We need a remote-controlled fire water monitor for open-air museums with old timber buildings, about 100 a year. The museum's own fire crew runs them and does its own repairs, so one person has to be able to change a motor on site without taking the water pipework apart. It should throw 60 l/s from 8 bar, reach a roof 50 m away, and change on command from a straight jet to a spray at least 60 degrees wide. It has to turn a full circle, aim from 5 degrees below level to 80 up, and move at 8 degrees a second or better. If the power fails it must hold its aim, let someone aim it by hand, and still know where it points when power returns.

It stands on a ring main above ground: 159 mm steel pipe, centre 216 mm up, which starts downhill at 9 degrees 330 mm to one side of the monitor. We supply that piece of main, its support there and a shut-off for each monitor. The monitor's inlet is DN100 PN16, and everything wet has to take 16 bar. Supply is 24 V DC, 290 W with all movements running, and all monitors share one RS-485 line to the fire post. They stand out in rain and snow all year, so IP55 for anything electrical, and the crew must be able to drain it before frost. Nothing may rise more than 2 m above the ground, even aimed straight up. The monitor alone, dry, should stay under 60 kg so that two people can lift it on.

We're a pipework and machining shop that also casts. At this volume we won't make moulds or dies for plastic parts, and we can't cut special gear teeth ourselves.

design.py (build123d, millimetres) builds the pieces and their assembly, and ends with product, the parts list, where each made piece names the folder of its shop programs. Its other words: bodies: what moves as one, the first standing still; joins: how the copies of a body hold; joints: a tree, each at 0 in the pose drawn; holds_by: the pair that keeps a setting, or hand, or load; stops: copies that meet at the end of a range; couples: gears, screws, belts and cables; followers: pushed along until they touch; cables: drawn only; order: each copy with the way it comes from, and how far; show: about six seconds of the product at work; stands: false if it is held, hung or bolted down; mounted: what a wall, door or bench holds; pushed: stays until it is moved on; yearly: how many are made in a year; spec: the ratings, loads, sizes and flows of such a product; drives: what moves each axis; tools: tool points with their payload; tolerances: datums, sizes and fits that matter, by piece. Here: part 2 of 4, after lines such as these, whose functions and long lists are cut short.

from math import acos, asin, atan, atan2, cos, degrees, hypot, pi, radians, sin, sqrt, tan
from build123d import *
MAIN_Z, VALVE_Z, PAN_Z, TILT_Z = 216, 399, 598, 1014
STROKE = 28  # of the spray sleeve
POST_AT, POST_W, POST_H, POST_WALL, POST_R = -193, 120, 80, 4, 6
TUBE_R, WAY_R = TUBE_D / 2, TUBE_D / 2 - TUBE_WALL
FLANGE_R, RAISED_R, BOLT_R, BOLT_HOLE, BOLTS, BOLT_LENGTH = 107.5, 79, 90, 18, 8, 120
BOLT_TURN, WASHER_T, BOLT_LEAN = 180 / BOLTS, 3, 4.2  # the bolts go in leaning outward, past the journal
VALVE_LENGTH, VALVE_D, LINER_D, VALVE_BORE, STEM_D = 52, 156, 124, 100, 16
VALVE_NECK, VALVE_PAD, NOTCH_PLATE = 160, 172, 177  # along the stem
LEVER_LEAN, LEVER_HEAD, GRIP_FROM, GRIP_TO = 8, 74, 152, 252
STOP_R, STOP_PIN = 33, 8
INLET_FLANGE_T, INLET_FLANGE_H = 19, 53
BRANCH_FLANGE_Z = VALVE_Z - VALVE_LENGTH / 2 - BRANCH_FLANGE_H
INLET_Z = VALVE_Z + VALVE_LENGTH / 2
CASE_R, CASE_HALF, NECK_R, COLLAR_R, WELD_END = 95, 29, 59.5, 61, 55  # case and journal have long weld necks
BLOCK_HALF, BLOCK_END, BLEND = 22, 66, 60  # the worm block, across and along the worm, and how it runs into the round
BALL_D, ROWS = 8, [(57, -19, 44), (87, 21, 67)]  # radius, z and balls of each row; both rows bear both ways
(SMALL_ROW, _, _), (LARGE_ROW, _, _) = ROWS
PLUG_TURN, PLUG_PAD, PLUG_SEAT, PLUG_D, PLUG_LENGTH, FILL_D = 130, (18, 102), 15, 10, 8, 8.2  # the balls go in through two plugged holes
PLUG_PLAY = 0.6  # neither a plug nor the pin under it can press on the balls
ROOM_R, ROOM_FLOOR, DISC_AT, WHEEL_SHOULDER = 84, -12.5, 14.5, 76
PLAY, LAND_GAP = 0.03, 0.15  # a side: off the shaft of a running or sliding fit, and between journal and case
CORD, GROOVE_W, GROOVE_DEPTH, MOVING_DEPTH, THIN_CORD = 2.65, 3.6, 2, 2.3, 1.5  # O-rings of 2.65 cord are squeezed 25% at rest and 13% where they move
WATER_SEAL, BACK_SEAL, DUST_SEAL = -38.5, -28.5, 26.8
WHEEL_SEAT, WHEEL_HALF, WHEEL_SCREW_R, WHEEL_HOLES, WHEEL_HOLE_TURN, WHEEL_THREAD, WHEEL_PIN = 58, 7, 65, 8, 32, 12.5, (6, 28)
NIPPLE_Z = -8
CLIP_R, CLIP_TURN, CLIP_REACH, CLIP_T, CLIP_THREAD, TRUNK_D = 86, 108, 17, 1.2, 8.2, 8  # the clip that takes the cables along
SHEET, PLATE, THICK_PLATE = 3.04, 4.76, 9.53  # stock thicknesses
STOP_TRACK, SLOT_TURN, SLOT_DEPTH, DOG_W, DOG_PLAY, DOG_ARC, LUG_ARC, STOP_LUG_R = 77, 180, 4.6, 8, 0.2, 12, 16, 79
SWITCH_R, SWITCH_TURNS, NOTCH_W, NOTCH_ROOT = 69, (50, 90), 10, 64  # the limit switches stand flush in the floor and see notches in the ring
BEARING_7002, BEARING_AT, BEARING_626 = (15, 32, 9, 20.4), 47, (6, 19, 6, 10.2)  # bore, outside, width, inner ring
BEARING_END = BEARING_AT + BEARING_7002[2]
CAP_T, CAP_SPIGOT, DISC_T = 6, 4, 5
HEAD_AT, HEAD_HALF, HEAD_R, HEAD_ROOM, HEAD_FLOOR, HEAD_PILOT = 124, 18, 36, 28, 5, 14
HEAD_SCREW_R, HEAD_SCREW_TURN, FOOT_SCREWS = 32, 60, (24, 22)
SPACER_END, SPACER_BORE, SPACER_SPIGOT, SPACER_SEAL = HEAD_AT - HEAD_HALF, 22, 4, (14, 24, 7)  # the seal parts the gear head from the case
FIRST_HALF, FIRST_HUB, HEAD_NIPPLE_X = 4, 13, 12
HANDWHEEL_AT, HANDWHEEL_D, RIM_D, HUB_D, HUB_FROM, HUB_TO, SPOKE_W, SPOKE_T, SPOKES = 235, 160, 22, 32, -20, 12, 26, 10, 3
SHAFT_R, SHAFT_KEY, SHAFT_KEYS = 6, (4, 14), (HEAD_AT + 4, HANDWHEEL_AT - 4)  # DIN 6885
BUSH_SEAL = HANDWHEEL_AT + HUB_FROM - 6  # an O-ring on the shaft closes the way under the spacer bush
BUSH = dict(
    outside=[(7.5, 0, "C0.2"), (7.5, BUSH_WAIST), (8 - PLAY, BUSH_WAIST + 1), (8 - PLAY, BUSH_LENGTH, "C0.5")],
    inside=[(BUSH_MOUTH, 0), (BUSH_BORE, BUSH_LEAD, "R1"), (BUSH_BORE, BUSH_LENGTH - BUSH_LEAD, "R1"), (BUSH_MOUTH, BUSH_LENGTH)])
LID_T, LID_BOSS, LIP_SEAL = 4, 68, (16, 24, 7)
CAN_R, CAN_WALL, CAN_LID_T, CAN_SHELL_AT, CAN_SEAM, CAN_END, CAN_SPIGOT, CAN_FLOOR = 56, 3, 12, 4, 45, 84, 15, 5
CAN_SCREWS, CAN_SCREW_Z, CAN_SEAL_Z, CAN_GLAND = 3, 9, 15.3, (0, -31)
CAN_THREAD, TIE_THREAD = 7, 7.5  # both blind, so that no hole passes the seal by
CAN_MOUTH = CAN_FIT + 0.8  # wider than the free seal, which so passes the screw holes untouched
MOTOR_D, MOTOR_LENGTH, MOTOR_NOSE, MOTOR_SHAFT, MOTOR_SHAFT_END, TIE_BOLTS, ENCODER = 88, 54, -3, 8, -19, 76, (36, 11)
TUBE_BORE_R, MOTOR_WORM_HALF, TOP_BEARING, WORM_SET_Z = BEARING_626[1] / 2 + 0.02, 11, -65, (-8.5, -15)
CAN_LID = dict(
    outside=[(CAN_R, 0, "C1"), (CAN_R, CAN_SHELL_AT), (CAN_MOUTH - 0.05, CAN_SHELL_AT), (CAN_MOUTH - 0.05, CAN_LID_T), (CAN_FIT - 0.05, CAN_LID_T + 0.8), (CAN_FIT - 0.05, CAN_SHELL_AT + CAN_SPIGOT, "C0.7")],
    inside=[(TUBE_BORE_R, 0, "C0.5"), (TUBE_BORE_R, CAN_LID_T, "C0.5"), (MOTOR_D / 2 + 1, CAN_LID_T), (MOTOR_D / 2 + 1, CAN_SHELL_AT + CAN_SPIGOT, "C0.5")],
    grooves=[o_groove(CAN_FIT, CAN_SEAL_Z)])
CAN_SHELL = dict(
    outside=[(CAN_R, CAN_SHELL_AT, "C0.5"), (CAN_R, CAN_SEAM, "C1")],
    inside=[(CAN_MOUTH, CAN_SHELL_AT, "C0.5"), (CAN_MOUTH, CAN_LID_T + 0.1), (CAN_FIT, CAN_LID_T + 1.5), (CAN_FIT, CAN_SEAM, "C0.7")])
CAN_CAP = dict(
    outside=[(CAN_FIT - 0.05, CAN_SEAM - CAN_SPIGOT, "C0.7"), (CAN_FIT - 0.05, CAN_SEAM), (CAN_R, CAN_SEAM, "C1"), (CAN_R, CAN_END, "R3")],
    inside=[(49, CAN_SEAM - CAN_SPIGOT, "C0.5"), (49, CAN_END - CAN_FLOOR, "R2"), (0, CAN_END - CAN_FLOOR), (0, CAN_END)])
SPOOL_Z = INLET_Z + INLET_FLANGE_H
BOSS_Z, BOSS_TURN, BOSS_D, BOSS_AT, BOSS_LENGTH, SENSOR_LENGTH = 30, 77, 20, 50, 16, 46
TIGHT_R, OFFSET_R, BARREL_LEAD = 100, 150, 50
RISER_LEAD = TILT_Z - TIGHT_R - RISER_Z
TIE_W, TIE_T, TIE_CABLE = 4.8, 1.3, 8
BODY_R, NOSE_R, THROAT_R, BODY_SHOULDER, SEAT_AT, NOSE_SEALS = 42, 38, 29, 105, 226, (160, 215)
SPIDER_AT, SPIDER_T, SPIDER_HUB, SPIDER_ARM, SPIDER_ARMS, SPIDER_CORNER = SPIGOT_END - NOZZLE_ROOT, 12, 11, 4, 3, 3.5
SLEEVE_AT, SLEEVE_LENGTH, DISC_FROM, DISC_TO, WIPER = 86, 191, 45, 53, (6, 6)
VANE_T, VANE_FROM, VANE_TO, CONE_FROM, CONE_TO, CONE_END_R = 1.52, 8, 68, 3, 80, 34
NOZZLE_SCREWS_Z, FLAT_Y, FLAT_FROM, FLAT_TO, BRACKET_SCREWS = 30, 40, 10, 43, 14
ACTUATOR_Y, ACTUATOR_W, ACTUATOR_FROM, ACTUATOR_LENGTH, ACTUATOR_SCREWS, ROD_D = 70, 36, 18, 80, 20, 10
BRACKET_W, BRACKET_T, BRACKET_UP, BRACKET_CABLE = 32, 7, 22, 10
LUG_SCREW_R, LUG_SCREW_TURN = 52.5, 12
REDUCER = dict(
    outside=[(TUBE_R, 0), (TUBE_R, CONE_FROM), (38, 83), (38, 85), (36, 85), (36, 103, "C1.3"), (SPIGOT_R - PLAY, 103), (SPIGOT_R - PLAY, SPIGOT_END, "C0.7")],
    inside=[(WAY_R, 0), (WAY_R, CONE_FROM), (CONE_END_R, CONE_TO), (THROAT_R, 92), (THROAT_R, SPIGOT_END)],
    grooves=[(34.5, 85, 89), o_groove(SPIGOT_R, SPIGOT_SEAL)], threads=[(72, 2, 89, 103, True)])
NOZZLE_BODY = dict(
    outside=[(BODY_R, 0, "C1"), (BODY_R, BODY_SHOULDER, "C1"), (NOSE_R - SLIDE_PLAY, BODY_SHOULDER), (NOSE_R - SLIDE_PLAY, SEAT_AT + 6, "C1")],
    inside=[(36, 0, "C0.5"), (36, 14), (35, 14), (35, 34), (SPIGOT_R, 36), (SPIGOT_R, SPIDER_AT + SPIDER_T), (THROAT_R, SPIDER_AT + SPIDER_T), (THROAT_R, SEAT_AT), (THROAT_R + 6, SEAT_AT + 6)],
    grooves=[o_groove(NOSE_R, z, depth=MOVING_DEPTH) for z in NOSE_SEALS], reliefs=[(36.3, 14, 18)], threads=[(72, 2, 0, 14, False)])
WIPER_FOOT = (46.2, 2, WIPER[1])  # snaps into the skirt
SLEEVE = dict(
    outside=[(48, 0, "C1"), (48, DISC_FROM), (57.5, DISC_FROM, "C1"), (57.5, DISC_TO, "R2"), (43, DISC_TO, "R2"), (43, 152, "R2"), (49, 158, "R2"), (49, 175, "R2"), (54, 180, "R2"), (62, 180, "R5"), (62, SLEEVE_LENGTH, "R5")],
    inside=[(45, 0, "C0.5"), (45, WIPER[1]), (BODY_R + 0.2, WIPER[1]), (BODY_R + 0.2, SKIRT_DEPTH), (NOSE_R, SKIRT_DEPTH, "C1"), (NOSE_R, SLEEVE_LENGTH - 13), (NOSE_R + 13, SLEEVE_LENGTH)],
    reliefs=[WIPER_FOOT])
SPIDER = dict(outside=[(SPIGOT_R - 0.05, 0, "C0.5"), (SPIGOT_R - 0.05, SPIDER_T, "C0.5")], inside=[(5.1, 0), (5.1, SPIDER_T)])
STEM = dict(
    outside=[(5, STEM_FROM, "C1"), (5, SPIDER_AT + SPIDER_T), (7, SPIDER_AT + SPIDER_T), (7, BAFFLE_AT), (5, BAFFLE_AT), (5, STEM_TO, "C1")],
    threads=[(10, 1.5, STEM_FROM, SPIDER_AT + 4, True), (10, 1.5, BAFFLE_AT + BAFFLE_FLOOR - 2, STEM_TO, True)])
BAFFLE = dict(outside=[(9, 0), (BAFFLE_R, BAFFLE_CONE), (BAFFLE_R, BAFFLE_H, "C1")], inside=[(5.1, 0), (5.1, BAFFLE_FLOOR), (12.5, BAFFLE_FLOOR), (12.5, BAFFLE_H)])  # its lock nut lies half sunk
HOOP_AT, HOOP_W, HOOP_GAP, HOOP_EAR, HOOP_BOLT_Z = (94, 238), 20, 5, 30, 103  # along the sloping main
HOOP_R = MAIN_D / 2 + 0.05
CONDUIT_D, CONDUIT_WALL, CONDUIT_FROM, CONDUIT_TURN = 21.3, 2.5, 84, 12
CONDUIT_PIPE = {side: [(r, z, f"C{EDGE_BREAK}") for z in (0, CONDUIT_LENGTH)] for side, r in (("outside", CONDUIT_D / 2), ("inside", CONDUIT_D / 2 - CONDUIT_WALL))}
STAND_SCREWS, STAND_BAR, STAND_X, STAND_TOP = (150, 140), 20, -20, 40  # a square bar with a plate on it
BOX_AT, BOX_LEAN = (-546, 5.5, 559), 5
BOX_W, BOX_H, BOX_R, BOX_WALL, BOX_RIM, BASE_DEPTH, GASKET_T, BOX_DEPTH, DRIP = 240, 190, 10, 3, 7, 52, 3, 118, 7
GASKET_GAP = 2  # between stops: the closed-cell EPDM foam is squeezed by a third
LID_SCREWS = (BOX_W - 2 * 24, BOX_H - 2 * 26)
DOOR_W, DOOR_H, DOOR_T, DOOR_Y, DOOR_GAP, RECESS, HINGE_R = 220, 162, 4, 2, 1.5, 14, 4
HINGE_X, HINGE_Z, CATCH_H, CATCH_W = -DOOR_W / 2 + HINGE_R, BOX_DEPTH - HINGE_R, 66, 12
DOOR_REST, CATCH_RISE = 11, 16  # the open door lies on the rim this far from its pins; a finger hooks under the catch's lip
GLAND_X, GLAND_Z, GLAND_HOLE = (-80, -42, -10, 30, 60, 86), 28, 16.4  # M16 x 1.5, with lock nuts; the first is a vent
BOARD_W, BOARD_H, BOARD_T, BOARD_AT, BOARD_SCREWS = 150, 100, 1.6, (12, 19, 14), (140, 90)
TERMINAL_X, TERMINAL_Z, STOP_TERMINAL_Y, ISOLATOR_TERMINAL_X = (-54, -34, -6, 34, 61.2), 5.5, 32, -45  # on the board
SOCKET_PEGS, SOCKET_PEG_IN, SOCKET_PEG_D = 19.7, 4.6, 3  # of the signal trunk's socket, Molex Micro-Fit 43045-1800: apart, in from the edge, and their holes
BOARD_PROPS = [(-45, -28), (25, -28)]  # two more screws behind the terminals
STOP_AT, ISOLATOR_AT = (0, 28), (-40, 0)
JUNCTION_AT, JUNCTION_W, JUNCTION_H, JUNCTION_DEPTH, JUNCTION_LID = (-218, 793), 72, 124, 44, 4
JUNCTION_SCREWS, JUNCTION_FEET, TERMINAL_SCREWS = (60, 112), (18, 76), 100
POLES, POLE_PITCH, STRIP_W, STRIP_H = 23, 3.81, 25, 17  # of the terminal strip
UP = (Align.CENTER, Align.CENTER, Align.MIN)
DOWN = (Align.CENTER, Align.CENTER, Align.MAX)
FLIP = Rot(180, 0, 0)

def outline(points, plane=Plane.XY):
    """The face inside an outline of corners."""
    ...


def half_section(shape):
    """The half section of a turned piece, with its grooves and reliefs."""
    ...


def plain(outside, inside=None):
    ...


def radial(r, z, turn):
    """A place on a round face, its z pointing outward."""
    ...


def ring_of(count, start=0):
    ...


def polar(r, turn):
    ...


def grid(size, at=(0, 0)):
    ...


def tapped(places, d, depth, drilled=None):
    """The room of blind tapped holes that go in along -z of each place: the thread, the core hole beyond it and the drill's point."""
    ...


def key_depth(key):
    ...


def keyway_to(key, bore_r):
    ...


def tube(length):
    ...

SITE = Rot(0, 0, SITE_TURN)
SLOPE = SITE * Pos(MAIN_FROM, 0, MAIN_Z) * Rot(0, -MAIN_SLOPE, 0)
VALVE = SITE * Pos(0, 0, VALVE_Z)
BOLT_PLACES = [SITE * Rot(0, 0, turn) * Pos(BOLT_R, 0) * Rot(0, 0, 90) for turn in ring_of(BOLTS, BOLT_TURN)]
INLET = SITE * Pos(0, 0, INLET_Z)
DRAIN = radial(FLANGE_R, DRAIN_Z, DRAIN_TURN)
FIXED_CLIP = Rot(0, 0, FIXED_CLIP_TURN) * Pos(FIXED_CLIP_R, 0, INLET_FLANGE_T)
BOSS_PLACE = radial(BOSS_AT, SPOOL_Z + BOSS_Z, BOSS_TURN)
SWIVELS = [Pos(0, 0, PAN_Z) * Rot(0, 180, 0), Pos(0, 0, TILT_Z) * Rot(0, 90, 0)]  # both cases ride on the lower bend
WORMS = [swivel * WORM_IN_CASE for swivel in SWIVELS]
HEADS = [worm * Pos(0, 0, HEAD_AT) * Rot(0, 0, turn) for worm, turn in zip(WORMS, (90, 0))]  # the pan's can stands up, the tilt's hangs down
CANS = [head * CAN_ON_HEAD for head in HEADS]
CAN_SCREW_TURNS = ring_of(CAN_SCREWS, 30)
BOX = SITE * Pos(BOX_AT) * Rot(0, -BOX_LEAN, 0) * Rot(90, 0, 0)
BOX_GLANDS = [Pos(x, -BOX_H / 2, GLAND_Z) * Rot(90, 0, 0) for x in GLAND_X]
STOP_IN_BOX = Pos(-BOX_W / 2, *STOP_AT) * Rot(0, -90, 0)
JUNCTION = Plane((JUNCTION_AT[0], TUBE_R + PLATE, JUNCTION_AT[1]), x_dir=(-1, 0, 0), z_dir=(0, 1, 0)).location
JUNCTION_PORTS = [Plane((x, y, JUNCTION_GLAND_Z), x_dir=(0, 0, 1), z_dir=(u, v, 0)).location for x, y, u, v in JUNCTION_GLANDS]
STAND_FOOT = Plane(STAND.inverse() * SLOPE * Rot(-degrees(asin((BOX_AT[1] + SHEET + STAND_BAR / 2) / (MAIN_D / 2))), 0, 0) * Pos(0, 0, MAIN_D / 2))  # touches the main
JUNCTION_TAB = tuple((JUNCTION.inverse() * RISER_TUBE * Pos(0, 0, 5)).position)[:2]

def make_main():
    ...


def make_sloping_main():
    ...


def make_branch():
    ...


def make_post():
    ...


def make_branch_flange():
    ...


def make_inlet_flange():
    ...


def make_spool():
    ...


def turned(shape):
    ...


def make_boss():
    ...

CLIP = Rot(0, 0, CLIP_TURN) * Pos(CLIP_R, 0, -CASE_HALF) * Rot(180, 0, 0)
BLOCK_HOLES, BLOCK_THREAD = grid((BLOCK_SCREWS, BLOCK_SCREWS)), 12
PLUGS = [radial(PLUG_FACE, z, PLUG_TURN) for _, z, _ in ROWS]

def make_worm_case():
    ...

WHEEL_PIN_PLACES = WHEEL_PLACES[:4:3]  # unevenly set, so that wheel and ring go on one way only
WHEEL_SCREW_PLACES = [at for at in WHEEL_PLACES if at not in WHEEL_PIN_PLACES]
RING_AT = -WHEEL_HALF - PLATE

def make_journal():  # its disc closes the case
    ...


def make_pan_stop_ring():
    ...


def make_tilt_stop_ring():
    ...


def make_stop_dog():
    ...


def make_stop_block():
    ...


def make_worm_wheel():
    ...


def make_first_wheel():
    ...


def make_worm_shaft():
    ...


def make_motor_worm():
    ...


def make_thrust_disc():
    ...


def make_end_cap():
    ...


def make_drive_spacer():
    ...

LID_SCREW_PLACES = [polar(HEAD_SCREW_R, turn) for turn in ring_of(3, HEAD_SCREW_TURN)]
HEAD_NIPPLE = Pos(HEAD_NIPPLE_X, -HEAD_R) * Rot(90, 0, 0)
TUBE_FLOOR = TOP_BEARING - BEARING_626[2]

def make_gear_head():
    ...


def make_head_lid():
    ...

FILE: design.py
def make_spacer_bush():
    return turned(BUSH)


def spoked_wheel():
    """The handwheel's rim and spokes as cast, parted in their middle plane."""
    rim_r = (HANDWHEEL_D - RIM_D) / 2
    with BuildSketch() as spoke:
        Rectangle(rim_r - 2, SPOKE_W, align=(Align.MIN, Align.CENTER))
    with BuildPart() as wheel:
        Torus(rim_r, RIM_D / 2)
        for turn in ring_of(SPOKES):
            extrude(spoke.sketch.rotate(Axis.Z, turn), amount=SPOKE_T / 2, both=True, taper=20)
    return wheel.part


HUB = dict(outside=[(HUB_D / 2, HUB_FROM, "C1"), (HUB_D / 2 + 0.7, 0), (HUB_D / 2, HUB_TO, "C1")], inside=[(SHAFT_R, HUB_FROM, "C0.5"), (SHAFT_R, HUB_TO, "C0.5")])


def make_handwheel():
    with BuildPart() as piece:
        add(spoked_wheel())
        Hole(HUB_D / 2 - 2)
        revolve(half_section(HUB), Axis.Z)
        Box(keyway_to(SHAFT_KEY, SHAFT_R), SHAFT_KEY[0], 60, align=(Align.MIN, Align.CENTER, Align.CENTER), mode=Mode.SUBTRACT)
    return piece.part


TIE_BOLT_PLACES = [(TIE_BOLTS / 2, 0), (-TIE_BOLTS / 2, 0)]


def make_can_lid():
    with BuildPart() as piece:
        revolve(half_section(CAN_LID), Axis.Z)
        with Locations(*[(*at, CAN_LID_T) for at in grid(FOOT_SCREWS)]):
            CounterSinkHole(2.25, 4.5, CAN_LID_T, 90)
        add(tapped([Pos(*at, CAN_LID_T) for at in TIE_BOLT_PLACES], 5, TIE_THREAD, TIE_THREAD + 1.5), mode=Mode.SUBTRACT)
        add(tapped([radial(CAN_MOUTH, CAN_SCREW_Z, turn) for turn in CAN_SCREW_TURNS], 4, CAN_THREAD, CAN_THREAD + 1.3), mode=Mode.SUBTRACT)
    return piece.part


def make_can_shell():
    with BuildPart() as piece:
        revolve(half_section(CAN_SHELL), Axis.Z)
        with Locations(*[radial(CAN_R, CAN_SCREW_Z, turn) for turn in CAN_SCREW_TURNS]):
            Hole(2.25, 5)
    return piece.part


def make_can_cap():
    with BuildPart() as piece:
        revolve(half_section(CAN_CAP), Axis.Z)
        with Locations((*CAN_GLAND, CAN_END)):
            Hole(8, CAN_FLOOR + 1)  # M16 x 1.5
    return piece.part


# ---- Bends
def make_riser_tube():
    return tube(RISER_LEAD)


def make_barrel_tube():
    return tube(BARREL_LEAD)


# ---- Nozzle
def make_reducer():
    return turned(REDUCER)


def vane_outline(slot_from_wide_end):
    edge = lambda z: WAY_R + (CONE_END_R - WAY_R) * (z - CONE_FROM) / (CONE_TO - CONE_FROM) - 0.05
    slot, middle = VANE_T / 2 + 0.1, (VANE_FROM + VANE_TO) / 2
    wide, narrow = [(-slot, VANE_FROM), (-slot, middle), (slot, middle), (slot, VANE_FROM)], [(slot, VANE_TO), (slot, middle), (-slot, middle), (-slot, VANE_TO)]
    return [(-edge(VANE_FROM), VANE_FROM), *(wide if slot_from_wide_end else []), (edge(VANE_FROM), VANE_FROM), (edge(VANE_TO), VANE_TO), *([] if slot_from_wide_end else narrow), (-edge(VANE_TO), VANE_TO)]


def vane(slot_from_wide_end):
    with BuildPart() as piece:
        extrude(outline(vane_outline(slot_from_wide_end)), amount=VANE_T)
    return piece.part


def make_front_vane():  # flow straightener
    return vane(True)


def make_rear_vane():  # flow straightener
    return vane(False)


def make_nozzle_body():
    with BuildPart() as piece:
        revolve(half_section(NOZZLE_BODY), Axis.Z)
        with Locations((0, FLAT_Y, FLAT_FROM)):
            Box(40, 5, FLAT_TO - FLAT_FROM, align=(Align.CENTER, Align.MIN, Align.MIN), mode=Mode.SUBTRACT)  # seat of the actuator's bracket
        with Locations(*[Pos(side * BRACKET_SCREWS / 2, 0, 0) * radial(FLAT_Y, NOZZLE_SCREWS_Z, 90) for side in (1, -1)]):
            Hole(2, 8)  # M4
        with Locations(radial(BODY_R, NOZZLE_SCREWS_Z, 0)):
            Hole(2.5, 9)  # M5, locks the thread
    return piece.part


LUG_SCREW_PLACES = [polar(LUG_SCREW_R, 90 + side * LUG_SCREW_TURN) for side in (1, -1)]
VENT = radial(48, BODY_SHOULDER - SLEEVE_AT + 2, 60)


def make_spray_sleeve():
    with BuildPart() as piece:
        revolve(half_section(SLEEVE), Axis.Z)
        with Locations(*[(*at, DISC_TO) for at in LUG_SCREW_PLACES]):
            Hole(2.25, DISC_TO - DISC_FROM + 1)
        with Locations(VENT):
            Hole(1.5, 8)  # lets the room under the skirt breathe and drain
    return piece.part


def spider_windows():
    with BuildSketch() as windows:
        Circle(THROAT_R)
        Circle(SPIDER_HUB, mode=Mode.SUBTRACT)
        with PolarLocations(THROAT_R / 2 + 2, SPIDER_ARMS):
            Rectangle(THROAT_R, SPIDER_ARM, mode=Mode.SUBTRACT)
        fillet(windows.vertices(), SPIDER_CORNER)
    return windows.sketch


def make_spider():
    with BuildPart() as piece:
        revolve(half_section(SPIDER), Axis.Z)
        extrude(spider_windows(), amount=SPIDER_T, mode=Mode.SUBTRACT)
    return piece.part


def make_stem():
    return turned(STEM)


def make_baffle():
    return turned(BAFFLE)


BRACKET_OUT = ACTUATOR_Y + ACTUATOR_W / 2 - 2 - FLAT_Y
BRACKET = [(0, -BRACKET_T, "R1"), (BRACKET_OUT, -BRACKET_T, "R2"), (BRACKET_OUT, 0, "R1"), (BRACKET_T, 0, "R4.5"), (BRACKET_T, BRACKET_UP, "R2"), (0, BRACKET_UP, "R1")]
BRACKET_FOOT_HOLES = [Pos(side * BRACKET_SCREWS / 2, 0, 0) * radial(BRACKET_T, NOZZLE_SCREWS_Z - ACTUATOR_FROM, 90) for side in (1, -1)]
BRACKET_SHELF_HOLES = [Pos(x, ACTUATOR_Y - FLAT_Y, 0) for x in (-ACTUATOR_SCREWS / 2, 0, ACTUATOR_SCREWS / 2)]  # the cable passes between the screws


def make_actuator_bracket():
    with BuildPart() as piece:
        extrude(outline(BRACKET, Plane.YZ), amount=BRACKET_W / 2, both=True)
        with Locations(*BRACKET_FOOT_HOLES, *BRACKET_SHELF_HOLES[::2]):
            Hole(2.25, BRACKET_T + 1)
        with Locations(BRACKET_SHELF_HOLES[1]):
            Hole(BRACKET_CABLE / 2)
    return piece.part


LUG = [(-17, 46, "R2"), (17, 46, "R2"), (17, 56, "R4"), (7, ACTUATOR_Y + 9, "R5"), (-7, ACTUATOR_Y + 9, "R5"), (-17, 56, "R4")]


def make_sleeve_lug():
    with BuildPart() as piece:
        extrude(outline(LUG), amount=PLATE)
        with Locations((0, ACTUATOR_Y, PLATE)):
            CounterSinkHole(2.75, 5.6, PLATE, 90)
        with Locations(*LUG_SCREW_PLACES):
            Hole(2)  # M4
    return piece.part


# ---- Hoops, conduit and stand
HOOP_SPLAY = degrees(asin((HOOP_GAP / 2 + 2 * SHEET) / (HOOP_R + 2 * SHEET)))
HOOP_EAR_Z = (HOOP_R + 2 * SHEET) * cos(radians(HOOP_SPLAY))


def make_hoop():
    with BuildPart() as piece:
        with BuildSketch(Plane.YZ):
            with BuildLine():
                for r, gap, bend in ((HOOP_R, HOOP_GAP / 2, 2 * SHEET), (HOOP_R + SHEET, HOOP_GAP / 2 + SHEET, SHEET)):
                    ThreePointArc(polar(r, 90 - HOOP_SPLAY), (0, -r), polar(r, 90 + HOOP_SPLAY))
                    for side in (1, -1):
                        RadiusArc(polar(r, 90 - side * HOOP_SPLAY), (side * gap, HOOP_EAR_Z), side * bend)
                        Line((side * gap, HOOP_EAR_Z), (side * gap, HOOP_EAR_Z + HOOP_EAR))
                for side in (1, -1):
                    Line((side * HOOP_GAP / 2, HOOP_EAR_Z + HOOP_EAR), (side * (HOOP_GAP / 2 + SHEET), HOOP_EAR_Z + HOOP_EAR))
            make_face()
        extrude(amount=HOOP_W / 2, both=True)
        with Locations(radial(0, HOOP_BOLT_Z, 90)):
            Hole(4.5, 10)
    return piece.part


def make_conduit():
    return turned(CONDUIT_PIPE)


def make_stand_bar():
    with BuildPart() as piece:
        with BuildSketch(Plane.XY.offset(STAND_TOP)):
            Rectangle(STAND_BAR, STAND_BAR)
        extrude(amount=-BOX_AT[2])
        split(bisect_by=STAND_FOOT)
    return piece.part


def stand_plate_flat():
    with BuildSketch() as flat:
        RectangleRounded(STAND_SCREWS[0] + 24, STAND_SCREWS[1] + 24, 10)
        with Locations(*grid(STAND_SCREWS)):
            Circle(2.75, mode=Mode.SUBTRACT)
    return flat.sketch


def make_stand_plate():
    with BuildPart() as piece:
        extrude(stand_plate_flat(), amount=SHEET)
    return piece.part


# ---- Control box
def box_outline(inset, z):
    with BuildSketch(Plane.XY.offset(z)) as sketch:
        RectangleRounded(BOX_W - 2 * inset, BOX_H - 2 * inset, max(BOX_R - inset, 3))
    return sketch.sketch


BOARD_HOLES = grid(BOARD_SCREWS) + BOARD_PROPS
LID_AT = BASE_DEPTH + GASKET_GAP
POST_D, RECESS_FLOOR = 14, BOX_DEPTH - RECESS


def make_box_base():
    with BuildPart() as piece:
        extrude(box_outline(0, 0), amount=BASE_DEPTH)
        with BuildSketch():
            with Locations((0, DRIP)):
                RectangleRounded(BOX_W, BOX_H, BOX_R)
        extrude(amount=BASE_DEPTH)  # stands over the lid as a drip edge
        fillet(piece.edges().group_by(Axis.Z)[0], 2)
        with BuildSketch(Plane.XY.offset(BOX_WALL)):
            with Locations((0, DRIP / 2)):
                RectangleRounded(BOX_W - 2 * BOX_WALL, BOX_H + DRIP - 2 * BOX_WALL, BOX_R - BOX_WALL)
        extrude(amount=BASE_DEPTH - BOX_WALL - 4, mode=Mode.SUBTRACT)
        extrude(box_outline(BOX_RIM, BASE_DEPTH), amount=-5, mode=Mode.SUBTRACT)
        with Locations(*[(*at, 1) for at in grid(LID_SCREWS)]):
            Cylinder(POST_D / 2, LID_AT - 1, align=UP)
        with Locations(*[Pos(BOARD_AT) * Pos(*at) for at in BOARD_HOLES]):
            Cylinder(4, BOARD_AT[2] - 1, align=DOWN)
        with Locations(*[(*at, 1) for at in grid(STAND_SCREWS)]):
            Cylinder(6.5, 11, align=UP)
        with Locations(*[(*at, LID_AT) for at in grid(LID_SCREWS)]):
            Hole(2.5, 12)  # heat-set inserts
        with Locations(*[Pos(BOARD_AT) * Pos(*at) for at in BOARD_HOLES]):
            Hole(2, 8)  # heat-set inserts
        with Locations(*[Pos(*at) * Rot(180, 0, 0) for at in grid(STAND_SCREWS)]):
            Hole(3, 9)  # heat-set inserts, blind from the back
        with Locations(*BOX_GLANDS):
            Hole(GLAND_HOLE / 2, BOX_WALL + 1)
        with Locations(STOP_IN_BOX):
            Hole(11.25, BOX_WALL + 1)  # IEC 60947-5-1, 22.5
    return piece.part


def make_box_gasket():
    with BuildPart() as piece:
        extrude(box_outline(0.5, 0), amount=GASKET_T)
        extrude(box_outline(BOX_RIM, 0), amount=GASKET_T, mode=Mode.SUBTRACT)
    return piece.part


def door_outline(grow, z):
    """Square at the hinge, round at the catch."""
    x, low, high = DOOR_W / 2 + grow, DOOR_Y - DOOR_H / 2 - grow, DOOR_Y + DOOR_H / 2 + grow
    return outline([(-x, low), (x, low, f"R{BOX_R + grow}"), (x, high, f"R{BOX_R + grow}"), (-x, high)], Plane.XY.offset(z))

HINGE_PINS = [Pos(HINGE_X, side * BOX_H / 2, HINGE_Z) * Rot(90 * side, 0, 0) for side in (1, -1)]
HINGE_PIN, MAGNET = (3, 24), (6, 3)
CATCH_X, CATCH_T = DOOR_W / 2 - CATCH_W / 2, 8
CATCH_BACK = BOX_DEPTH - CATCH_T
MAGNET_PLACES = [(CATCH_X, DOOR_Y + side * 20, CATCH_BACK) for side in (1, -1)]  # two pairs, 18 N


def make_box_lid():
    with BuildPart() as piece:
        extrude(box_outline(0, LID_AT), amount=BOX_DEPTH - LID_AT)
        fillet(piece.edges().group_by(Axis.Z)[-1], 2.5)
        extrude(box_outline(BOX_WALL, LID_AT + 4), amount=RECESS_FLOOR - BOX_WALL - LID_AT - 4, mode=Mode.SUBTRACT)
        extrude(box_outline(BOX_RIM, LID_AT), amount=5, mode=Mode.SUBTRACT)
        extrude(door_outline(DOOR_GAP, RECESS_FLOOR), amount=RECESS, dir=(0, 0, 1), mode=Mode.SUBTRACT)
        bevel = DOOR_REST - HINGE_R - DOOR_GAP
        rim = outline([(HINGE_X - DOOR_REST, BOX_DEPTH), (HINGE_X - DOOR_REST + bevel, BOX_DEPTH - bevel), (HINGE_X - DOOR_REST + bevel, BOX_DEPTH)], Plane.XZ.offset(-DOOR_Y))
        extrude(rim, amount=DOOR_H / 2 + DOOR_GAP, both=True, mode=Mode.SUBTRACT)  # lets the door swing onto the rim's outer edge
        with Locations((BOX_W / 2, 0, LID_AT + 3)):
            Box(5, 16, 6)  # prising lug
        with Locations(*[(*at, LID_AT) for at in grid(LID_SCREWS)]):
            Cylinder(POST_D / 2, RECESS_FLOOR - LID_AT, align=UP)
        with Locations(*[(*at, RECESS_FLOOR) for at in grid(LID_SCREWS)]):
            CounterBoreHole(2.4, 5, RECESS_FLOOR - LID_AT - 8, BOX_DEPTH)  # M4, ISO 273 coarse, for the scatter of two printed pieces
        with Locations((CATCH_X + 1, DOOR_Y, RECESS_FLOOR)):
            Box(CATCH_W + 2, CATCH_H, CATCH_BACK - RECESS_FLOOR, align=UP)  # the door shuts on this ledge
        with Locations(*MAGNET_PLACES):
            Hole(MAGNET[0] / 2 + 0.1, MAGNET[1])
        with Locations(*HINGE_PINS):
            Hole(HINGE_PIN[0] / 2 + 0.05, 18)
        with Locations((*ISOLATOR_AT, RECESS_FLOOR)):
            Box(19.3, 13, 10, mode=Mode.SUBTRACT)  # rocker switch
    return piece.part


def make_box_door():
    with BuildPart() as piece:
        extrude(door_outline(0, BOX_DEPTH - DOOR_T), amount=DOOR_T, dir=(0, 0, 1))
        split(bisect_by=Plane.YZ.offset(HINGE_X))
        with Locations((HINGE_X, DOOR_Y, HINGE_Z)):
            Cylinder(HINGE_R, DOOR_H + 2 * DOOR_GAP - 0.6, rotation=(90, 0, 0))  # knuckle
        with Locations((2, DOOR_Y, BOX_DEPTH - DOOR_T)):  # ribs
            with GridLocations(0, 50, 1, 4):
                Box(DOOR_W - 36, 2, 7, align=DOWN)
            with GridLocations(56, 0, 4, 1):
                Box(2, DOOR_H - 10, 7, align=DOWN)
        with Locations((CATCH_X - 2, DOOR_Y, CATCH_BACK)):
            Box(CATCH_W + 4, CATCH_H + 8, CATCH_T - 1, align=UP)
        with Locations((CATCH_X + 1, DOOR_Y, CATCH_BACK + 4)):
            Box(CATCH_W + 2, CATCH_H, CATCH_T, align=UP, mode=Mode.SUBTRACT)  # seat of the catch
        with Locations(*MAGNET_PLACES):
            Hole(MAGNET[0] / 2 + 0.1, MAGNET[1])
        with Locations(*HINGE_PINS):
            Hole(HINGE_PIN[0] / 2 + 0.15, HINGE_PIN[1] + 2)
    return piece.part


def make_door_catch():
    with BuildPart() as piece:
        side = CATCH_W / 2
        extrude(outline([(0.2 - side, 0), (side, 0), (side, CATCH_RISE, "R2"), (2 - side, CATCH_RISE, "R1"), (2 - side, CATCH_RISE - 3, "R1"), (side - 3, CATCH_RISE - 3, "R1"),
                         (side - 3, 4.5, "R1"), (0.2 - side, 4.5, "R1")], Plane.XZ), amount=CATCH_H / 2 - 0.2, both=True)
    return piece.part


def make_control_board():
    with BuildPart() as piece:
        with BuildSketch():
            Rectangle(BOARD_W, BOARD_H)
            with Locations(*BOARD_HOLES):
                Circle(1.6, mode=Mode.SUBTRACT)
            with Locations((TERMINAL_X[3], SOCKET_PEG_IN - BOARD_H / 2)):
                with GridLocations(SOCKET_PEGS, 0, 2, 1):
                    Circle(SOCKET_PEG_D / 2, mode=Mode.SUBTRACT)
        extrude(amount=BOARD_T)
    return piece.part


# ---- Junction box
def junction_bracket_outline():
    x, y = JUNCTION_TAB
    return [(-14, -JUNCTION_H / 2 + 4, "R5"), (26, -JUNCTION_H / 2 + 4, "R5"), (26, JUNCTION_H / 2 - 4, "R5"), (x + 12, JUNCTION_H / 2 - 4, "R5"), (x + 12, y + 14, "R5"), (x - 22, y + 14, "R5"), (x - 22, 10, "R5"), (-14, 10, "R5")]


JUNCTION_FOOT_PLACES = [(JUNCTION_FEET[0], side * JUNCTION_FEET[1] / 2) for side in (1, -1)]
TERMINAL_PLACES = [(0, side * TERMINAL_SCREWS / 2) for side in (1, -1)]


def junction_bracket_flat():
    with BuildSketch() as flat:
        add(outline(junction_bracket_outline()))
        with Locations(*JUNCTION_FOOT_PLACES):
            Circle(2.5, mode=Mode.SUBTRACT)
    return flat.sketch


def make_junction_bracket():
    with BuildPart() as piece:
        extrude(junction_bracket_flat(), amount=PLATE, dir=(0, 0, 1))
    return piece.part


def junction_room(inset=0):
    with BuildSketch() as room:
        Rectangle(JUNCTION_W - 2 * (BOX_WALL + inset), JUNCTION_H - 2 * (BOX_WALL + inset))
        with Locations(*grid(JUNCTION_SCREWS)):
            Circle(5 + inset, mode=Mode.SUBTRACT)
    return room.sketch


def make_junction_box():
    with BuildPart() as piece:
        with BuildSketch():
            RectangleRounded(JUNCTION_W, JUNCTION_H, 4)
        extrude(amount=JUNCTION_DEPTH)
        extrude(Pos(0, 0, 4) * junction_room(), amount=JUNCTION_DEPTH, mode=Mode.SUBTRACT)
        with Locations(*[(*at, 2) for at in TERMINAL_PLACES]):
            Cylinder(4, 8, align=UP)
        with Locations(*[(*at, 2) for at in JUNCTION_FOOT_PLACES]):
            Cylinder(5, 9, align=UP)
        with Locations(*[(*at, 10) for at in TERMINAL_PLACES]):
            Hole(1.15, 8)
        with Locations(*[(*at, JUNCTION_DEPTH) for at in grid(JUNCTION_SCREWS)]):
            Hole(1.15, 14)
        with Locations(*[Pos(*at) * Rot(180, 0, 0) for at in JUNCTION_FOOT_PLACES]):
            Hole(2.5, 9)  # heat-set inserts, blind from the back
        with Locations(*JUNCTION_PORTS):
            Hole(GLAND_HOLE / 2, BOX_WALL + 1)
    return piece.part


def junction_gasket_flat():
    with BuildSketch() as flat:
        RectangleRounded(JUNCTION_W, JUNCTION_H, 4)
        add(junction_room(), mode=Mode.SUBTRACT)
        with Locations(*grid(JUNCTION_SCREWS)):
            Circle(3, mode=Mode.SUBTRACT)
    return flat.sketch


def make_junction_gasket():
    with BuildPart() as piece:
        extrude(junction_gasket_flat(), amount=GASKET_T)
    return piece.part


def make_junction_lid():
    with BuildPart() as piece:
        with BuildSketch():
            RectangleRounded(JUNCTION_W, JUNCTION_H, 4)
        extrude(amount=JUNCTION_LID)
        fillet(piece.edges().group_by(Axis.Z)[-1], 1.5)
        with BuildSketch():
            add(junction_room(0.3))
            Rectangle(JUNCTION_W - 12, JUNCTION_H - 12, mode=Mode.SUBTRACT)
        extrude(amount=-GASKET_GAP - 2)  # tongue
        with Locations(*grid(JUNCTION_SCREWS)):
            Cylinder(2.8, GASKET_GAP, align=DOWN)  # stops
            Hole(1.7)
    return piece.part


# ---- Standard parts
HEX_KEY = {3: 2.5, 4: 3, 5: 4}
SPANNER = {8: 13, 10: 16, 16: 24}


def hexagon(across, z=0):
    with BuildSketch(Plane.XY.offset(z)) as sketch:
        RegularPolygon(across / 2, 6, major_radius=False)
    return sketch.sketch


def screw(d, length, head, socket=0, socket_top=0, socket_depth=0):
    with BuildPart() as piece:
        revolve(plain([(d / 2, -length, f"C{0.1 * d}"), *head]), Axis.Z)
        if socket:
            extrude(hexagon(socket, socket_top), amount=-socket_depth, mode=Mode.SUBTRACT)
    return piece.part


def cap_screw(d, length):
    r = {3: 2.75, 4: 3.5, 5: 4.25}[d]
    return screw(d, length, [(d / 2, 0), (r, 0), (r, d, "C0.4")], HEX_KEY[d], d, 0.55 * d)


def button_screw(length):
    return screw(4, length, [(2, 0), (3.8, 0), (3.8, 0.4), (3, 1.5), (1.6, 2.2)], 2.5, 2.2, 1.3)


def countersunk_screw(d, length):
    return screw(d, length, [(d / 2, -0.62 * d), (1.12 * d, 0)], HEX_KEY[d - 1], 0, 0.44 * d)


def set_screw(d, length):
    return screw(d, length, [(d / 2, 0)], d / 2, 0, min(2.5, length / 2))


def tapping_screw(length):
    with BuildPart() as piece:
        revolve(plain([(0.3, -length), (1.45, 2.3 - length), (1.45, 0), (2.75, 0), (2.75, 1.3), (1.8, 2.4)]), Axis.Z)
        with Locations((0, 0, 2.4), Pos(0, 0, 2.4) * Rot(0, 0, 90)):
            Box(2.8, 0.6, 2.6, mode=Mode.SUBTRACT)
    return piece.part


def hex_body(d, height):
    across = SPANNER[d]
    with BuildPart() as piece:
        extrude(hexagon(across), amount=height)
        revolve(plain([(across / 2, 0), (0.58 * across, 0.05 * across), (0.58 * across, height - 0.05 * across), (across / 2, height)]), Axis.Z, mode=Mode.INTERSECT)
    return piece.part


def hex_bolt(d, length, head):
    with BuildPart() as piece:
        add(hex_body(d, head))
        revolve(plain([(d / 2, -length, "C0.6"), (d / 2, 0)]), Axis.Z)
    return piece.part


def nut(d, height, crown=None, depth=None):
    with BuildPart() as piece:
        add(hex_body(d, height))
        if crown:
            revolve(plain(crown), Axis.Z)
        Hole(d / 2, depth)
    return piece.part


def lock_nut(d, height, top):
    """With a nylon insert in its collar."""
    collar = 0.47 * SPANNER[d]
    return nut(d, height, [(collar, height), (collar, top, "R1")])


def ring(bore, outside, height, z=0):
    return turned(dict(outside=[(outside / 2, z), (outside / 2, z + height)], inside=[(bore / 2, z), (bore / 2, z + height)]))


def o_ring(bore, cord=CORD):
    with BuildPart() as piece:
        Torus((bore + cord) / 2, cord / 2)
    return piece.part


def bearing_rings(size):
    bore, outside, width, inner = size
    track = lambda gap: [(inner / 2 + gap, 0), (inner / 2 + gap, width / 2 - 1.5 + gap), (inner / 2 - 0.8 + gap, width / 2 - 1.5 + gap),
                         (inner / 2 - 0.8 + gap, width / 2 + 1.5 - gap), (inner / 2 + gap, width / 2 + 1.5 - gap), (inner / 2 + gap, width)]
    return (turned(dict(outside=track(0), inside=[(bore / 2, 0), (bore / 2, width)])),
            turned(dict(outside=[(outside / 2, 0, "C0.3"), (outside / 2, width, "C0.3")], inside=track(PLAY))))


def parallel_key(key):
    with BuildPart() as piece:
        with BuildSketch(Plane.XY.offset(-key_depth(key))):
            SlotOverall(key[1], key[0])
        extrude(amount=key[0])
    return piece.part


def gland(height):
    with BuildPart() as piece:
        revolve(plain([(8, -8), (8, 0), (7.6, 0), (7.6, 5.5), (10.6, 5.5), (10.6, height, "R3")]), Axis.Z)
        extrude(hexagon(19), amount=3.5)
        Hole(5.1)
    return piece.part


def make_gland_nut():
    with BuildPart() as piece:
        extrude(hexagon(19), amount=5)
        Hole(8)
    return piece.part


def make_cable_clip():
    """A P-clip for both trunks: its foot lies on the case, its loop stands beyond the rim."""
    with BuildPart() as piece:
        with BuildSketch():
            with Locations((CLIP_REACH / 2 - 5, 0)):
                Rectangle(CLIP_REACH + 4, 12)
            Circle(2.65, mode=Mode.SUBTRACT)
        extrude(amount=CLIP_T)
        with BuildSketch():
            with Locations((CLIP_REACH, 0)):
                SlotCenterToCenter(TRUNK_D, TRUNK_D + 0.4 + 2 * CLIP_T, 90)
        extrude(amount=12)
        with BuildSketch():
            with Locations((CLIP_REACH, 0)):
                SlotCenterToCenter(TRUNK_D, TRUNK_D + 0.4, 90)
        extrude(amount=12, mode=Mode.SUBTRACT)
    return piece.part


def fitting(profile, across, hex_from, hex_height, bore=0, bore_from=0, bore_depth=0):
    """A turned unit with a hexagon on it."""
    with BuildPart() as piece:
        revolve(plain(profile), Axis.Z)
        extrude(hexagon(across, hex_from), amount=hex_height)
        if bore:
            with Locations((0, 0, bore_from)):
                Cylinder(bore / 2, bore_depth, align=UP, mode=Mode.SUBTRACT)
    return piece.part


def make_drain_cock():
    with BuildPart() as piece:
        add(fitting([(5, -8), (5, 0), (6.5, 0), (6.5, 20), (4, 22), (4, 28)], 14, 0, 5))
        with Locations((0, 0, 13)):
            Cylinder(2.5, 11, rotation=(90, 0, 0), align=UP)
        with Locations((0, -12, 13)):
            Box(20, 3, 6)
    return piece.part


def dowel(d, length):
    return turned(dict(outside=[(d / 2, 0, f"C{0.1 * d}"), (d / 2, length, f"C{0.1 * d}")]))


def make_motor_stator():
    front, back = CAN_LID_T + 7, CAN_LID_T + MOTOR_LENGTH
    with BuildPart() as piece:
        revolve(plain([(TUBE_BORE_R - 0.02, MOTOR_NOSE, "C0.5"), (TUBE_BORE_R - 0.02, CAN_LID_T), (MOTOR_D / 2, CAN_LID_T, "C1"), (MOTOR_D / 2, back, "C1"), (ENCODER[0] / 2, back), (ENCODER[0] / 2, back + ENCODER[1], "R2")],
                      [(4.05, MOTOR_NOSE), (4.05, front), (26.5, front), (26.5, back - 7), (4.05, back - 7), (4.05, back + 9), (0, back + 9), (0, back + ENCODER[1])]), Axis.Z)
        with Locations(*TIE_BOLT_PLACES):
            Hole(2.75)
    return piece.part


def make_motor_rotor():
    front, back = CAN_LID_T + 7.1, CAN_LID_T + MOTOR_LENGTH
    with BuildPart() as piece:
        revolve(plain([(MOTOR_SHAFT / 2, MOTOR_SHAFT_END, "C0.5"), (MOTOR_SHAFT / 2, front), (10, front), (26, front + 4), (26, back - 15), (10, back - 15), (10, back - 7.1), (MOTOR_SHAFT / 2, back - 7.1), (MOTOR_SHAFT / 2, back + 8)]), Axis.Z)
        with Locations((MOTOR_SHAFT / 2 - 0.5, 0, MOTOR_SHAFT_END)):
            Box(2, 8, 14, align=(Align.MIN, Align.CENTER, Align.MIN), mode=Mode.SUBTRACT)
    return piece.part


ROD_TOP = SLEEVE_AT + DISC_TO - ACTUATOR_FROM
PISTON_TOP, PISTON_T = ACTUATOR_LENGTH - 8, 8


def make_actuator_case():
    with BuildPart() as piece:
        with BuildSketch():
            RectangleRounded(ACTUATOR_W, ACTUATOR_W, 4)
        extrude(amount=ACTUATOR_LENGTH)
        chamfer(piece.edges().group_by(Axis.Z)[-1], 1.5)
        with Locations((0, 0, PISTON_TOP)):
            Cylinder(8.1, STROKE + PISTON_T, align=DOWN, mode=Mode.SUBTRACT)
            Cylinder(ROD_D / 2 + 0.05, 10, align=UP, mode=Mode.SUBTRACT)
        with Locations((ACTUATOR_SCREWS / 2, 0), (-ACTUATOR_SCREWS / 2, 0)):
            Hole(2, 10)
    return piece.part


def make_actuator_rod():
    with BuildPart() as piece:
        revolve(plain([(8, PISTON_TOP - PISTON_T), (8, PISTON_TOP), (ROD_D / 2, PISTON_TOP), (ROD_D / 2, ROD_TOP)]), Axis.Z)
        with Locations((0, 0, ROD_TOP)):
            Hole(2.5, 14)
    return piece.part


def make_wiper_ring():
    r, start, end = WIPER_FOOT
    return turned(dict(outside=[(45, -WIPER[0], "C1"), (45, start), (r, start), (r, end, "C1")], inside=[(BODY_R - 0.4, -WIPER[0]), (BODY_R + 0.3, -2), (BODY_R + 0.3, end)]))


def make_lead_bush():
    r = BRACKET_CABLE / 2
    return turned(dict(outside=[(r + 1, -BRACKET_T - 1.5), (r + 1, -BRACKET_T), (r + 0.2, -BRACKET_T), (r + 0.2, -0.5, "C0.5")], inside=[(2.6, -BRACKET_T - 1.5), (2.6, -0.5)]))


def make_grommet():
    bore = CONDUIT_D / 2 - CONDUIT_WALL
    return turned(dict(outside=[(CONDUIT_D / 2, -3, "R1"), (CONDUIT_D / 2, 0), (bore + 0.3, 0), (bore + 0.3, 10, "C1")], inside=[(4.2, -3), (4.2, 10)]))


def make_cable_tie():
    def loop(grow):
        pipe, cable, at = TUBE_R + 0.1 + grow, TIE_CABLE / 2 + 0.3 + grow, TUBE_R + TIE_CABLE / 2 + 0.3
        turn = degrees(asin((pipe - cable) / at))
        a, b = polar(pipe, turn), Vector(0, at) + Vector(polar(cable, turn))
        with BuildSketch() as sketch:
            with BuildLine():
                ThreePointArc(a, (0, -pipe), (-a[0], a[1]))
                ThreePointArc(b, (0, at + cable), (-b.X, b.Y))
                Line(a, b)
                Line((-a[0], a[1]), (-b.X, b.Y))
            make_face()
        return sketch.sketch

    with BuildPart() as piece:
        extrude(loop(TIE_T), amount=TIE_W / 2, both=True)
        with Locations((0, -TUBE_R - 3.5, 0)):
            Box(8, 6, TIE_W + 3)  # head
        extrude(loop(0), amount=TIE_W, both=True, mode=Mode.SUBTRACT)
    return piece.part


def make_terminal_block():
    with BuildPart() as piece:
        Box(12, TERMINAL_SCREWS + 7, 3, align=UP)
        with GridLocations(0, POLE_PITCH, 1, POLES):
            Box(STRIP_W, POLE_PITCH - 0.4, STRIP_H, align=UP)
        with Locations(*TERMINAL_PLACES):
            Hole(1.6)
    return piece.part


def make_stop_button():
    return turned(dict(outside=[(11, -42), (11, 0), (15, 0), (15, 6), (10, 8), (10, 16), (20, 16), (20, 26, "R7")]))


def make_isolator():
    with BuildPart() as piece:
        Box(19, 12.7, 11, align=DOWN)
        Box(7.8, 4.8, 17.1, align=DOWN)
        extrude(outline([(-10.2, -BOX_WALL), (-9.4, -9), (9.4, -9), (10.2, -BOX_WALL)], Plane.XZ), amount=3, both=True)  # snap arms
        Box(21, 15, 2, align=UP)
        extrude(outline([(-8.3, 2), (8.3, 2), (8.3, 5.1), (-8.3, 3.1)], Plane.XZ), amount=5, both=True)
    return piece.part


# ---- Butterfly valve: the stem lies along -y, the disc stands open
def along_stem(distance):
    return Plane.XZ.offset(distance)


def make_valve_body():
    lugs = [polar(BOLT_R, turn + side * BOLT_TURN) for turn in (90, 270) for side in (1, -1)]
    with BuildPart() as piece:
        Cylinder(VALVE_D / 2, VALVE_LENGTH)
        extrude(outline([(-68, -38), (-50, -104, "R12"), (-14, -VALVE_NECK + 12), (14, -VALVE_NECK + 12), (50, -104, "R12"), (68, -38), (68, 38), (48, 99, "R12"), (-48, 99, "R12"), (-68, 38)]), amount=6, both=True)  # centring lugs
        revolve(outline([(0, 96), (15, 96, "R3"), (15, 0), (21, 0), (21, -VALVE_NECK + 14), (30, -VALVE_NECK), (45, -VALVE_NECK, "R2"), (45, -VALVE_PAD, "R1"), (0, -VALVE_PAD)]), Axis.Y)  # neck and ISO 5211 pad
        Hole(LINER_D / 2)
        with Locations(*lugs):
            Hole(BOLT_HOLE / 2)
        with BuildSketch(along_stem(-85)):
            Circle(STEM_D / 2 + 0.05)
        extrude(amount=300, mode=Mode.SUBTRACT)
    return piece.part


def make_valve_liner():
    with BuildPart() as piece:
        Cylinder(LINER_D / 2, VALVE_LENGTH + 1)
        Hole(VALVE_BORE / 2)
        Cylinder(STEM_D / 2, 2 * VALVE_D, rotation=(90, 0, 0), mode=Mode.SUBTRACT)
    return piece.part


def make_valve_disc():
    with BuildPart() as piece:
        revolve(outline([(-7, 0), (-7, 14), (-2, VALVE_BORE / 2 + 0.4), (2, VALVE_BORE / 2 + 0.4), (7, 14), (7, 0)]), Axis.X)
        with BuildSketch(along_stem(-84)):
            Circle(STEM_D / 2)
        extrude(amount=84 + NOTCH_PLATE)
        with BuildSketch(along_stem(NOTCH_PLATE)):
            Rectangle(11, 11)
        extrude(amount=20)
    return piece.part


def make_notch_plate():
    with BuildPart() as piece:
        with BuildSketch(along_stem(VALVE_PAD)):
            Circle(46)
            Circle(STEM_D / 2 + 0.5, mode=Mode.SUBTRACT)
            with PolarLocations(46, 10, 270, 100):
                Rectangle(8, 4, mode=Mode.SUBTRACT)
            SlotArc(Edge.make_circle(STOP_R, start_angle=270, end_angle=360), STOP_PIN + 0.1, mode=Mode.SUBTRACT)
        extrude(amount=NOTCH_PLATE - VALVE_PAD)
    return piece.part


LEVER_ARM = Pos(0, -NOTCH_PLATE - 27, -LEVER_HEAD + 20) * Rot(180 - LEVER_LEAN, 0, 0) * Pos(0, 0, 20 - LEVER_HEAD)


def make_valve_lever():
    with BuildPart() as piece:
        revolve(outline([(0, -NOTCH_PLATE), (25, -NOTCH_PLATE), (23, -NOTCH_PLATE - 36, "R8"), (9, -NOTCH_PLATE - 36), (9, -NOTCH_PLATE - 42, "R2"), (0, -NOTCH_PLATE - 42)]), Axis.Y)
        with BuildSketch(Plane((0, -NOTCH_PLATE - 20, 0))):
            RectangleRounded(30, 36, 4)
        extrude(amount=-LEVER_HEAD)  # holds the latch
        with BuildSketch(Plane(LEVER_ARM).offset(LEVER_HEAD - 20)):
            RectangleRounded(14, 14, 3)
        extrude(amount=GRIP_TO - LEVER_HEAD + 14)
        with BuildSketch(along_stem(VALVE_PAD + 0.5)):
            with Locations((0, -STOP_R)):
                Circle(STOP_PIN / 2)
        extrude(amount=10)
        with BuildSketch(along_stem(NOTCH_PLATE)):
            Rectangle(11, 11)
        extrude(amount=20, mode=Mode.SUBTRACT)
    return piece.part


def make_lever_grip():
    with BuildPart() as piece:
        with BuildSketch(Plane.XY.offset(GRIP_FROM)):
            RectangleRounded(25, 22, 6)
        extrude(amount=GRIP_TO - GRIP_FROM)
        fillet(piece.edges().group_by(Axis.Z)[-1] + piece.edges().group_by(Axis.Z)[0], 3)
        with BuildSketch(Plane.XY.offset(GRIP_FROM)):
            RectangleRounded(14, 14, 3)
        extrude(amount=GRIP_TO - GRIP_FROM - 6, mode=Mode.SUBTRACT)
    return piece.part


END_CAPS = [worm * FLIP * Pos(0, 0, BLOCK_END) for worm in WORMS]
HEAD_LIDS = [head * Pos(0, 0, HEAD_HALF) for head in HEADS]
HANDWHEELS = [worm * Pos(0, 0, HANDWHEEL_AT) for worm in WORMS]
WORM_BEARINGS = [worm * Pos(0, 0, z) for worm in WORMS for z in (-BEARING_END, BEARING_AT)]
SWITCHES = [swivel * Pos(*polar(SWITCH_R, turn), ROOM_FLOOR) * FLIP for swivel in SWIVELS for turn in SWITCH_TURNS]
STOP_PLACES = [swivel * Rot(0, 0, SLOT_TURN) * Pos(0, 0, ROOM_FLOOR - SLOT_DEPTH) for swivel in SWIVELS]
BALL_PLACES = [(r, z, turn) for r, z, count in ROWS for turn in sorted(ring_of(count, -360 * (count // 2) / count), key=abs, reverse=True)]  # degrees from the plugs, the farthest first
NIPPLES = [place for swivel, head in zip(SWIVELS, HEADS) for place in (swivel * radial(CASE_R, NIPPLE_Z, 180), head * HEAD_NIPPLE)]
CLIPS = [SWIVELS[0] * CLIP, INLET * FIXED_CLIP]
SWITCH_LENGTH, GLAND_H, LOW_GLAND_H, VENT_H, ADJUSTER = 26, 25, 13, 16, 25
PORTS = [*(BOX * p for p in BOX_GLANDS), *(JUNCTION * p for p in JUNCTION_PORTS)]
BOX_PORTS = len(BOX_GLANDS)
LID_SCREW_AT = LID_AT + 8

if __name__ == "__main__":
    each = lambda shape, places: [place * shape for place in places]
    big_inner, big_outer = bearing_rings(BEARING_7002)
    small_inner, small_outer = bearing_rings(BEARING_626)
    assembly = Compound(children=[
        SITE * Pos(POST_AT, 0, 0) * make_post(),  # Post-1
        SITE * Pos(0, 0, MAIN_Z) * make_main(),  # Main-1
        SLOPE * make_sloping_main(),  # Sloping main-1
        SITE * Pos(0, 0, MAIN_Z) * make_branch(),  # Branch-1
        SITE * Pos(0, 0, BRANCH_FLANGE_Z) * make_branch_flange(),  # Branch flange-1
        VALVE * make_valve_body(),  # Valve body-1
        VALVE * make_valve_liner(),  # Valve liner-1
        VALVE * make_notch_plate(),  # Notch plate-1
        VALVE * make_valve_disc(),  # Valve disc-1
        VALVE * make_valve_lever(),  # Valve lever-1
        VALVE * LEVER_ARM * make_lever_grip(),  # Lever grip-1
        *each(ring(17, 30, WASHER_T), [p * Pos(0, 0, z) for z in (INLET_Z + INLET_FLANGE_T, BRANCH_FLANGE_Z - WASHER_T) for p in BOLT_PLACES]),  # Flange washer
        *each(hex_bolt(16, BOLT_LENGTH, 10), [p * Pos(0, 0, INLET_Z + INLET_FLANGE_T + WASHER_T) for p in BOLT_PLACES]),  # Flange bolt
        *each(nut(16, 14.8), [p * Pos(0, 0, BRANCH_FLANGE_Z - WASHER_T) * FLIP for p in BOLT_PLACES]),  # Flange nut
        INLET * make_inlet_flange(),  # Inlet flange-1
        Pos(0, 0, SPOOL_Z) * make_spool(),  # Spool-1
        BOSS_PLACE * make_boss(),  # Boss-1
        BOSS_PLACE * Pos(0, 0, BOSS_LENGTH) * fitting([(6, -12), (6, 0), (10.5, 0), (10.5, 36), (5, 40), (5, SENSOR_LENGTH)], 22, 0, 8, 3, -12, 14),  # Pressure sensor-1
        INLET * DRAIN * make_drain_cock(),  # Drain cock-1
        *each(make_journal(), SWIVELS),  # Journal
        *each(o_ring(95), [s * Pos(0, 0, WATER_SEAL) for s in SWIVELS]),  # Water seal
        *each(o_ring(100), [s * Pos(0, 0, BACK_SEAL) for s in SWIVELS]),  # Back seal
        *each(o_ring(171.5, THIN_CORD), [s * Pos(0, 0, DUST_SEAL) for s in SWIVELS]),  # Dust seal
        *each(dowel(*WHEEL_PIN), [s * Pos(*at, RING_AT) for s in SWIVELS for at in WHEEL_PIN_PLACES]),  # Wheel pin
        *each(make_worm_wheel(), SWIVELS),  # Worm wheel
        SWIVELS[0] * Pos(0, 0, RING_AT) * make_pan_stop_ring(),  # Pan stop ring-1
        SWIVELS[1] * Pos(0, 0, RING_AT) * make_tilt_stop_ring(),  # Tilt stop ring-1
        *each(countersunk_screw(5, 30), [s * Pos(*at, RING_AT) * FLIP for s in SWIVELS for at in WHEEL_SCREW_PLACES]),  # Wheel screw
        *each(make_worm_case(), SWIVELS),  # Worm case
        STOP_PLACES[0] * make_stop_dog(),  # Stop dog-1
        STOP_PLACES[1] * make_stop_block(),  # Stop block-1
        *each(Sphere(BALL_D / 2), [s * Pos(*polar(r, PLUG_TURN + t), z) for s in SWIVELS for r, z, t in BALL_PLACES]),  # Ball
        *each(dowel(BALL_D, LARGE_ROW - SMALL_ROW), [s * PLUGS[0] * Pos(0, 0, 0.05 - PLUG_LENGTH - PLUG_PLAY) * FLIP for s in SWIVELS]),  # Filler pin
        *each(screw(PLUG_D, PLUG_LENGTH, [(PLUG_D / 2, 0), (7, 0), (7, 3, "C0.5")], 5, 3, 5), [s * plug for s in SWIVELS for plug in PLUGS]),  # Ball plug
        *each(fitting([(3, -6), (3, 0)], 7, 0, 3, 3.5, 1, 2), NIPPLES),  # Grease nipple
        *each(turned(dict(outside=[(4, 0, "C0.3"), (4, SWITCH_LENGTH - 4), (3, SWITCH_LENGTH)])), SWITCHES),  # Limit switch
        *each(nut(8, 4), [s * Pos(0, 0, CASE_HALF + ROOM_FLOOR) for s in SWITCHES]),  # Switch nut
        *each(make_worm_shaft(), WORMS),  # Worm shaft
        *each(big_inner, WORM_BEARINGS),  # Worm bearing inner
        *each(big_outer, WORM_BEARINGS),  # Worm bearing outer
        *each(make_thrust_disc(), [w * Pos(0, 0, -BEARING_END - DISC_T) for w in WORMS]),  # Thrust disc
        *each(make_end_cap(), END_CAPS),  # End cap
        *each(countersunk_screw(5, 16), [c * Pos(*at, CAP_T) for c in END_CAPS for at in BLOCK_HOLES]),  # Cap screw
        *each(hex_bolt(10, ADJUSTER, 6.4), [c * Pos(0, 0, BEARING_END + DISC_T - BLOCK_END + ADJUSTER) for c in END_CAPS]),  # Adjusting screw
        *each(nut(10, 5), [c * Pos(0, 0, CAP_T) for c in END_CAPS]),  # Adjusting nut
        *each(make_drive_spacer(), WORMS),  # Drive spacer
        *each(ring(SPACER_SEAL[0], SPACER_SEAL[1] + 0.2, SPACER_SEAL[2]), [w * Pos(0, 0, SPACER_END + SPACER_SPIGOT - SPACER_SEAL[2]) for w in WORMS]),  # Spacer seal
        *each(make_gear_head(), HEADS),  # Gear head
        *each(cap_screw(5, 55), [w * Pos(*at, SPACER_END + HEAD_FLOOR) for w in WORMS for at in BLOCK_HOLES]),  # Head screw
        *each(parallel_key(SHAFT_KEY), [w * radial(SHAFT_R, z, 0) for w in WORMS for z in SHAFT_KEYS]),  # Shaft key
        *each(make_first_wheel(), [w * Pos(0, 0, HEAD_AT) for w in WORMS]),  # First wheel
        *each(o_ring(10, THIN_CORD), [w * Pos(0, 0, BUSH_SEAL) for w in WORMS]),  # Bush seal
        *each(make_spacer_bush(), [w * Pos(0, 0, HEAD_AT + FIRST_HUB) for w in WORMS]),  # Spacer bush
        *each(make_head_lid(), HEAD_LIDS),  # Head lid
        *each(button_screw(10), [lid * Pos(*at, LID_T) for lid in HEAD_LIDS for at in LID_SCREW_PLACES]),  # Lid screw
        *each(ring(LIP_SEAL[0], LIP_SEAL[1] + 0.2, LIP_SEAL[2]), [lid * Pos(0, 0, LID_BOSS - LIP_SEAL[2]) for lid in HEAD_LIDS]),  # Lip seal
        *each(make_handwheel(), HANDWHEELS),  # Handwheel
        *each(ring(10.5, 20, 2), [h * Pos(0, 0, HUB_TO) for h in HANDWHEELS]),  # Handwheel washer
        *each(nut(10, 8, [(7.6, 8), (7.6, 20, "R7.5")], 12), [h * Pos(0, 0, HUB_TO + 2) for h in HANDWHEELS]),  # Handwheel nut
        *each(make_motor_worm(), CANS),  # Motor worm
        *each(set_screw(4, 4), [c * radial(MOTOR_SHAFT / 2 + 3.5, z, 0) for c in CANS for z in WORM_SET_Z]),  # Worm screw
        *each(small_inner, [c * Pos(0, 0, TUBE_FLOOR) for c in CANS]),  # Top bearing inner
        *each(small_outer, [c * Pos(0, 0, TUBE_FLOOR) for c in CANS]),  # Top bearing outer
        *each(make_motor_stator(), CANS),  # Motor stator
        *each(make_motor_rotor(), CANS),  # Motor rotor
        *each(cap_screw(5, 60), [c * Pos(*at, CAN_LID_T + MOTOR_LENGTH) for c in CANS for at in TIE_BOLT_PLACES]),  # Tie bolt
        *each(make_can_lid(), CANS),  # Can lid
        *each(countersunk_screw(4, 20), [c * Pos(*at, CAN_LID_T) for c in CANS for at in grid(FOOT_SCREWS)]),  # Foot screw
        *each(make_can_shell(), CANS),  # Can shell
        *each(make_can_cap(), CANS),  # Can cap

        *each(o_ring(102), [c * Pos(0, 0, CAN_SEAL_Z) for c in CANS]),  # Can seal
        *each(button_screw(8), [c * radial(CAN_R, CAN_SCREW_Z, t) for c in CANS for t in CAN_SCREW_TURNS]),  # Can screw
        *each(gland(LOW_GLAND_H), [c * Pos(*CAN_GLAND, CAN_END) for c in CANS]),  # Can gland
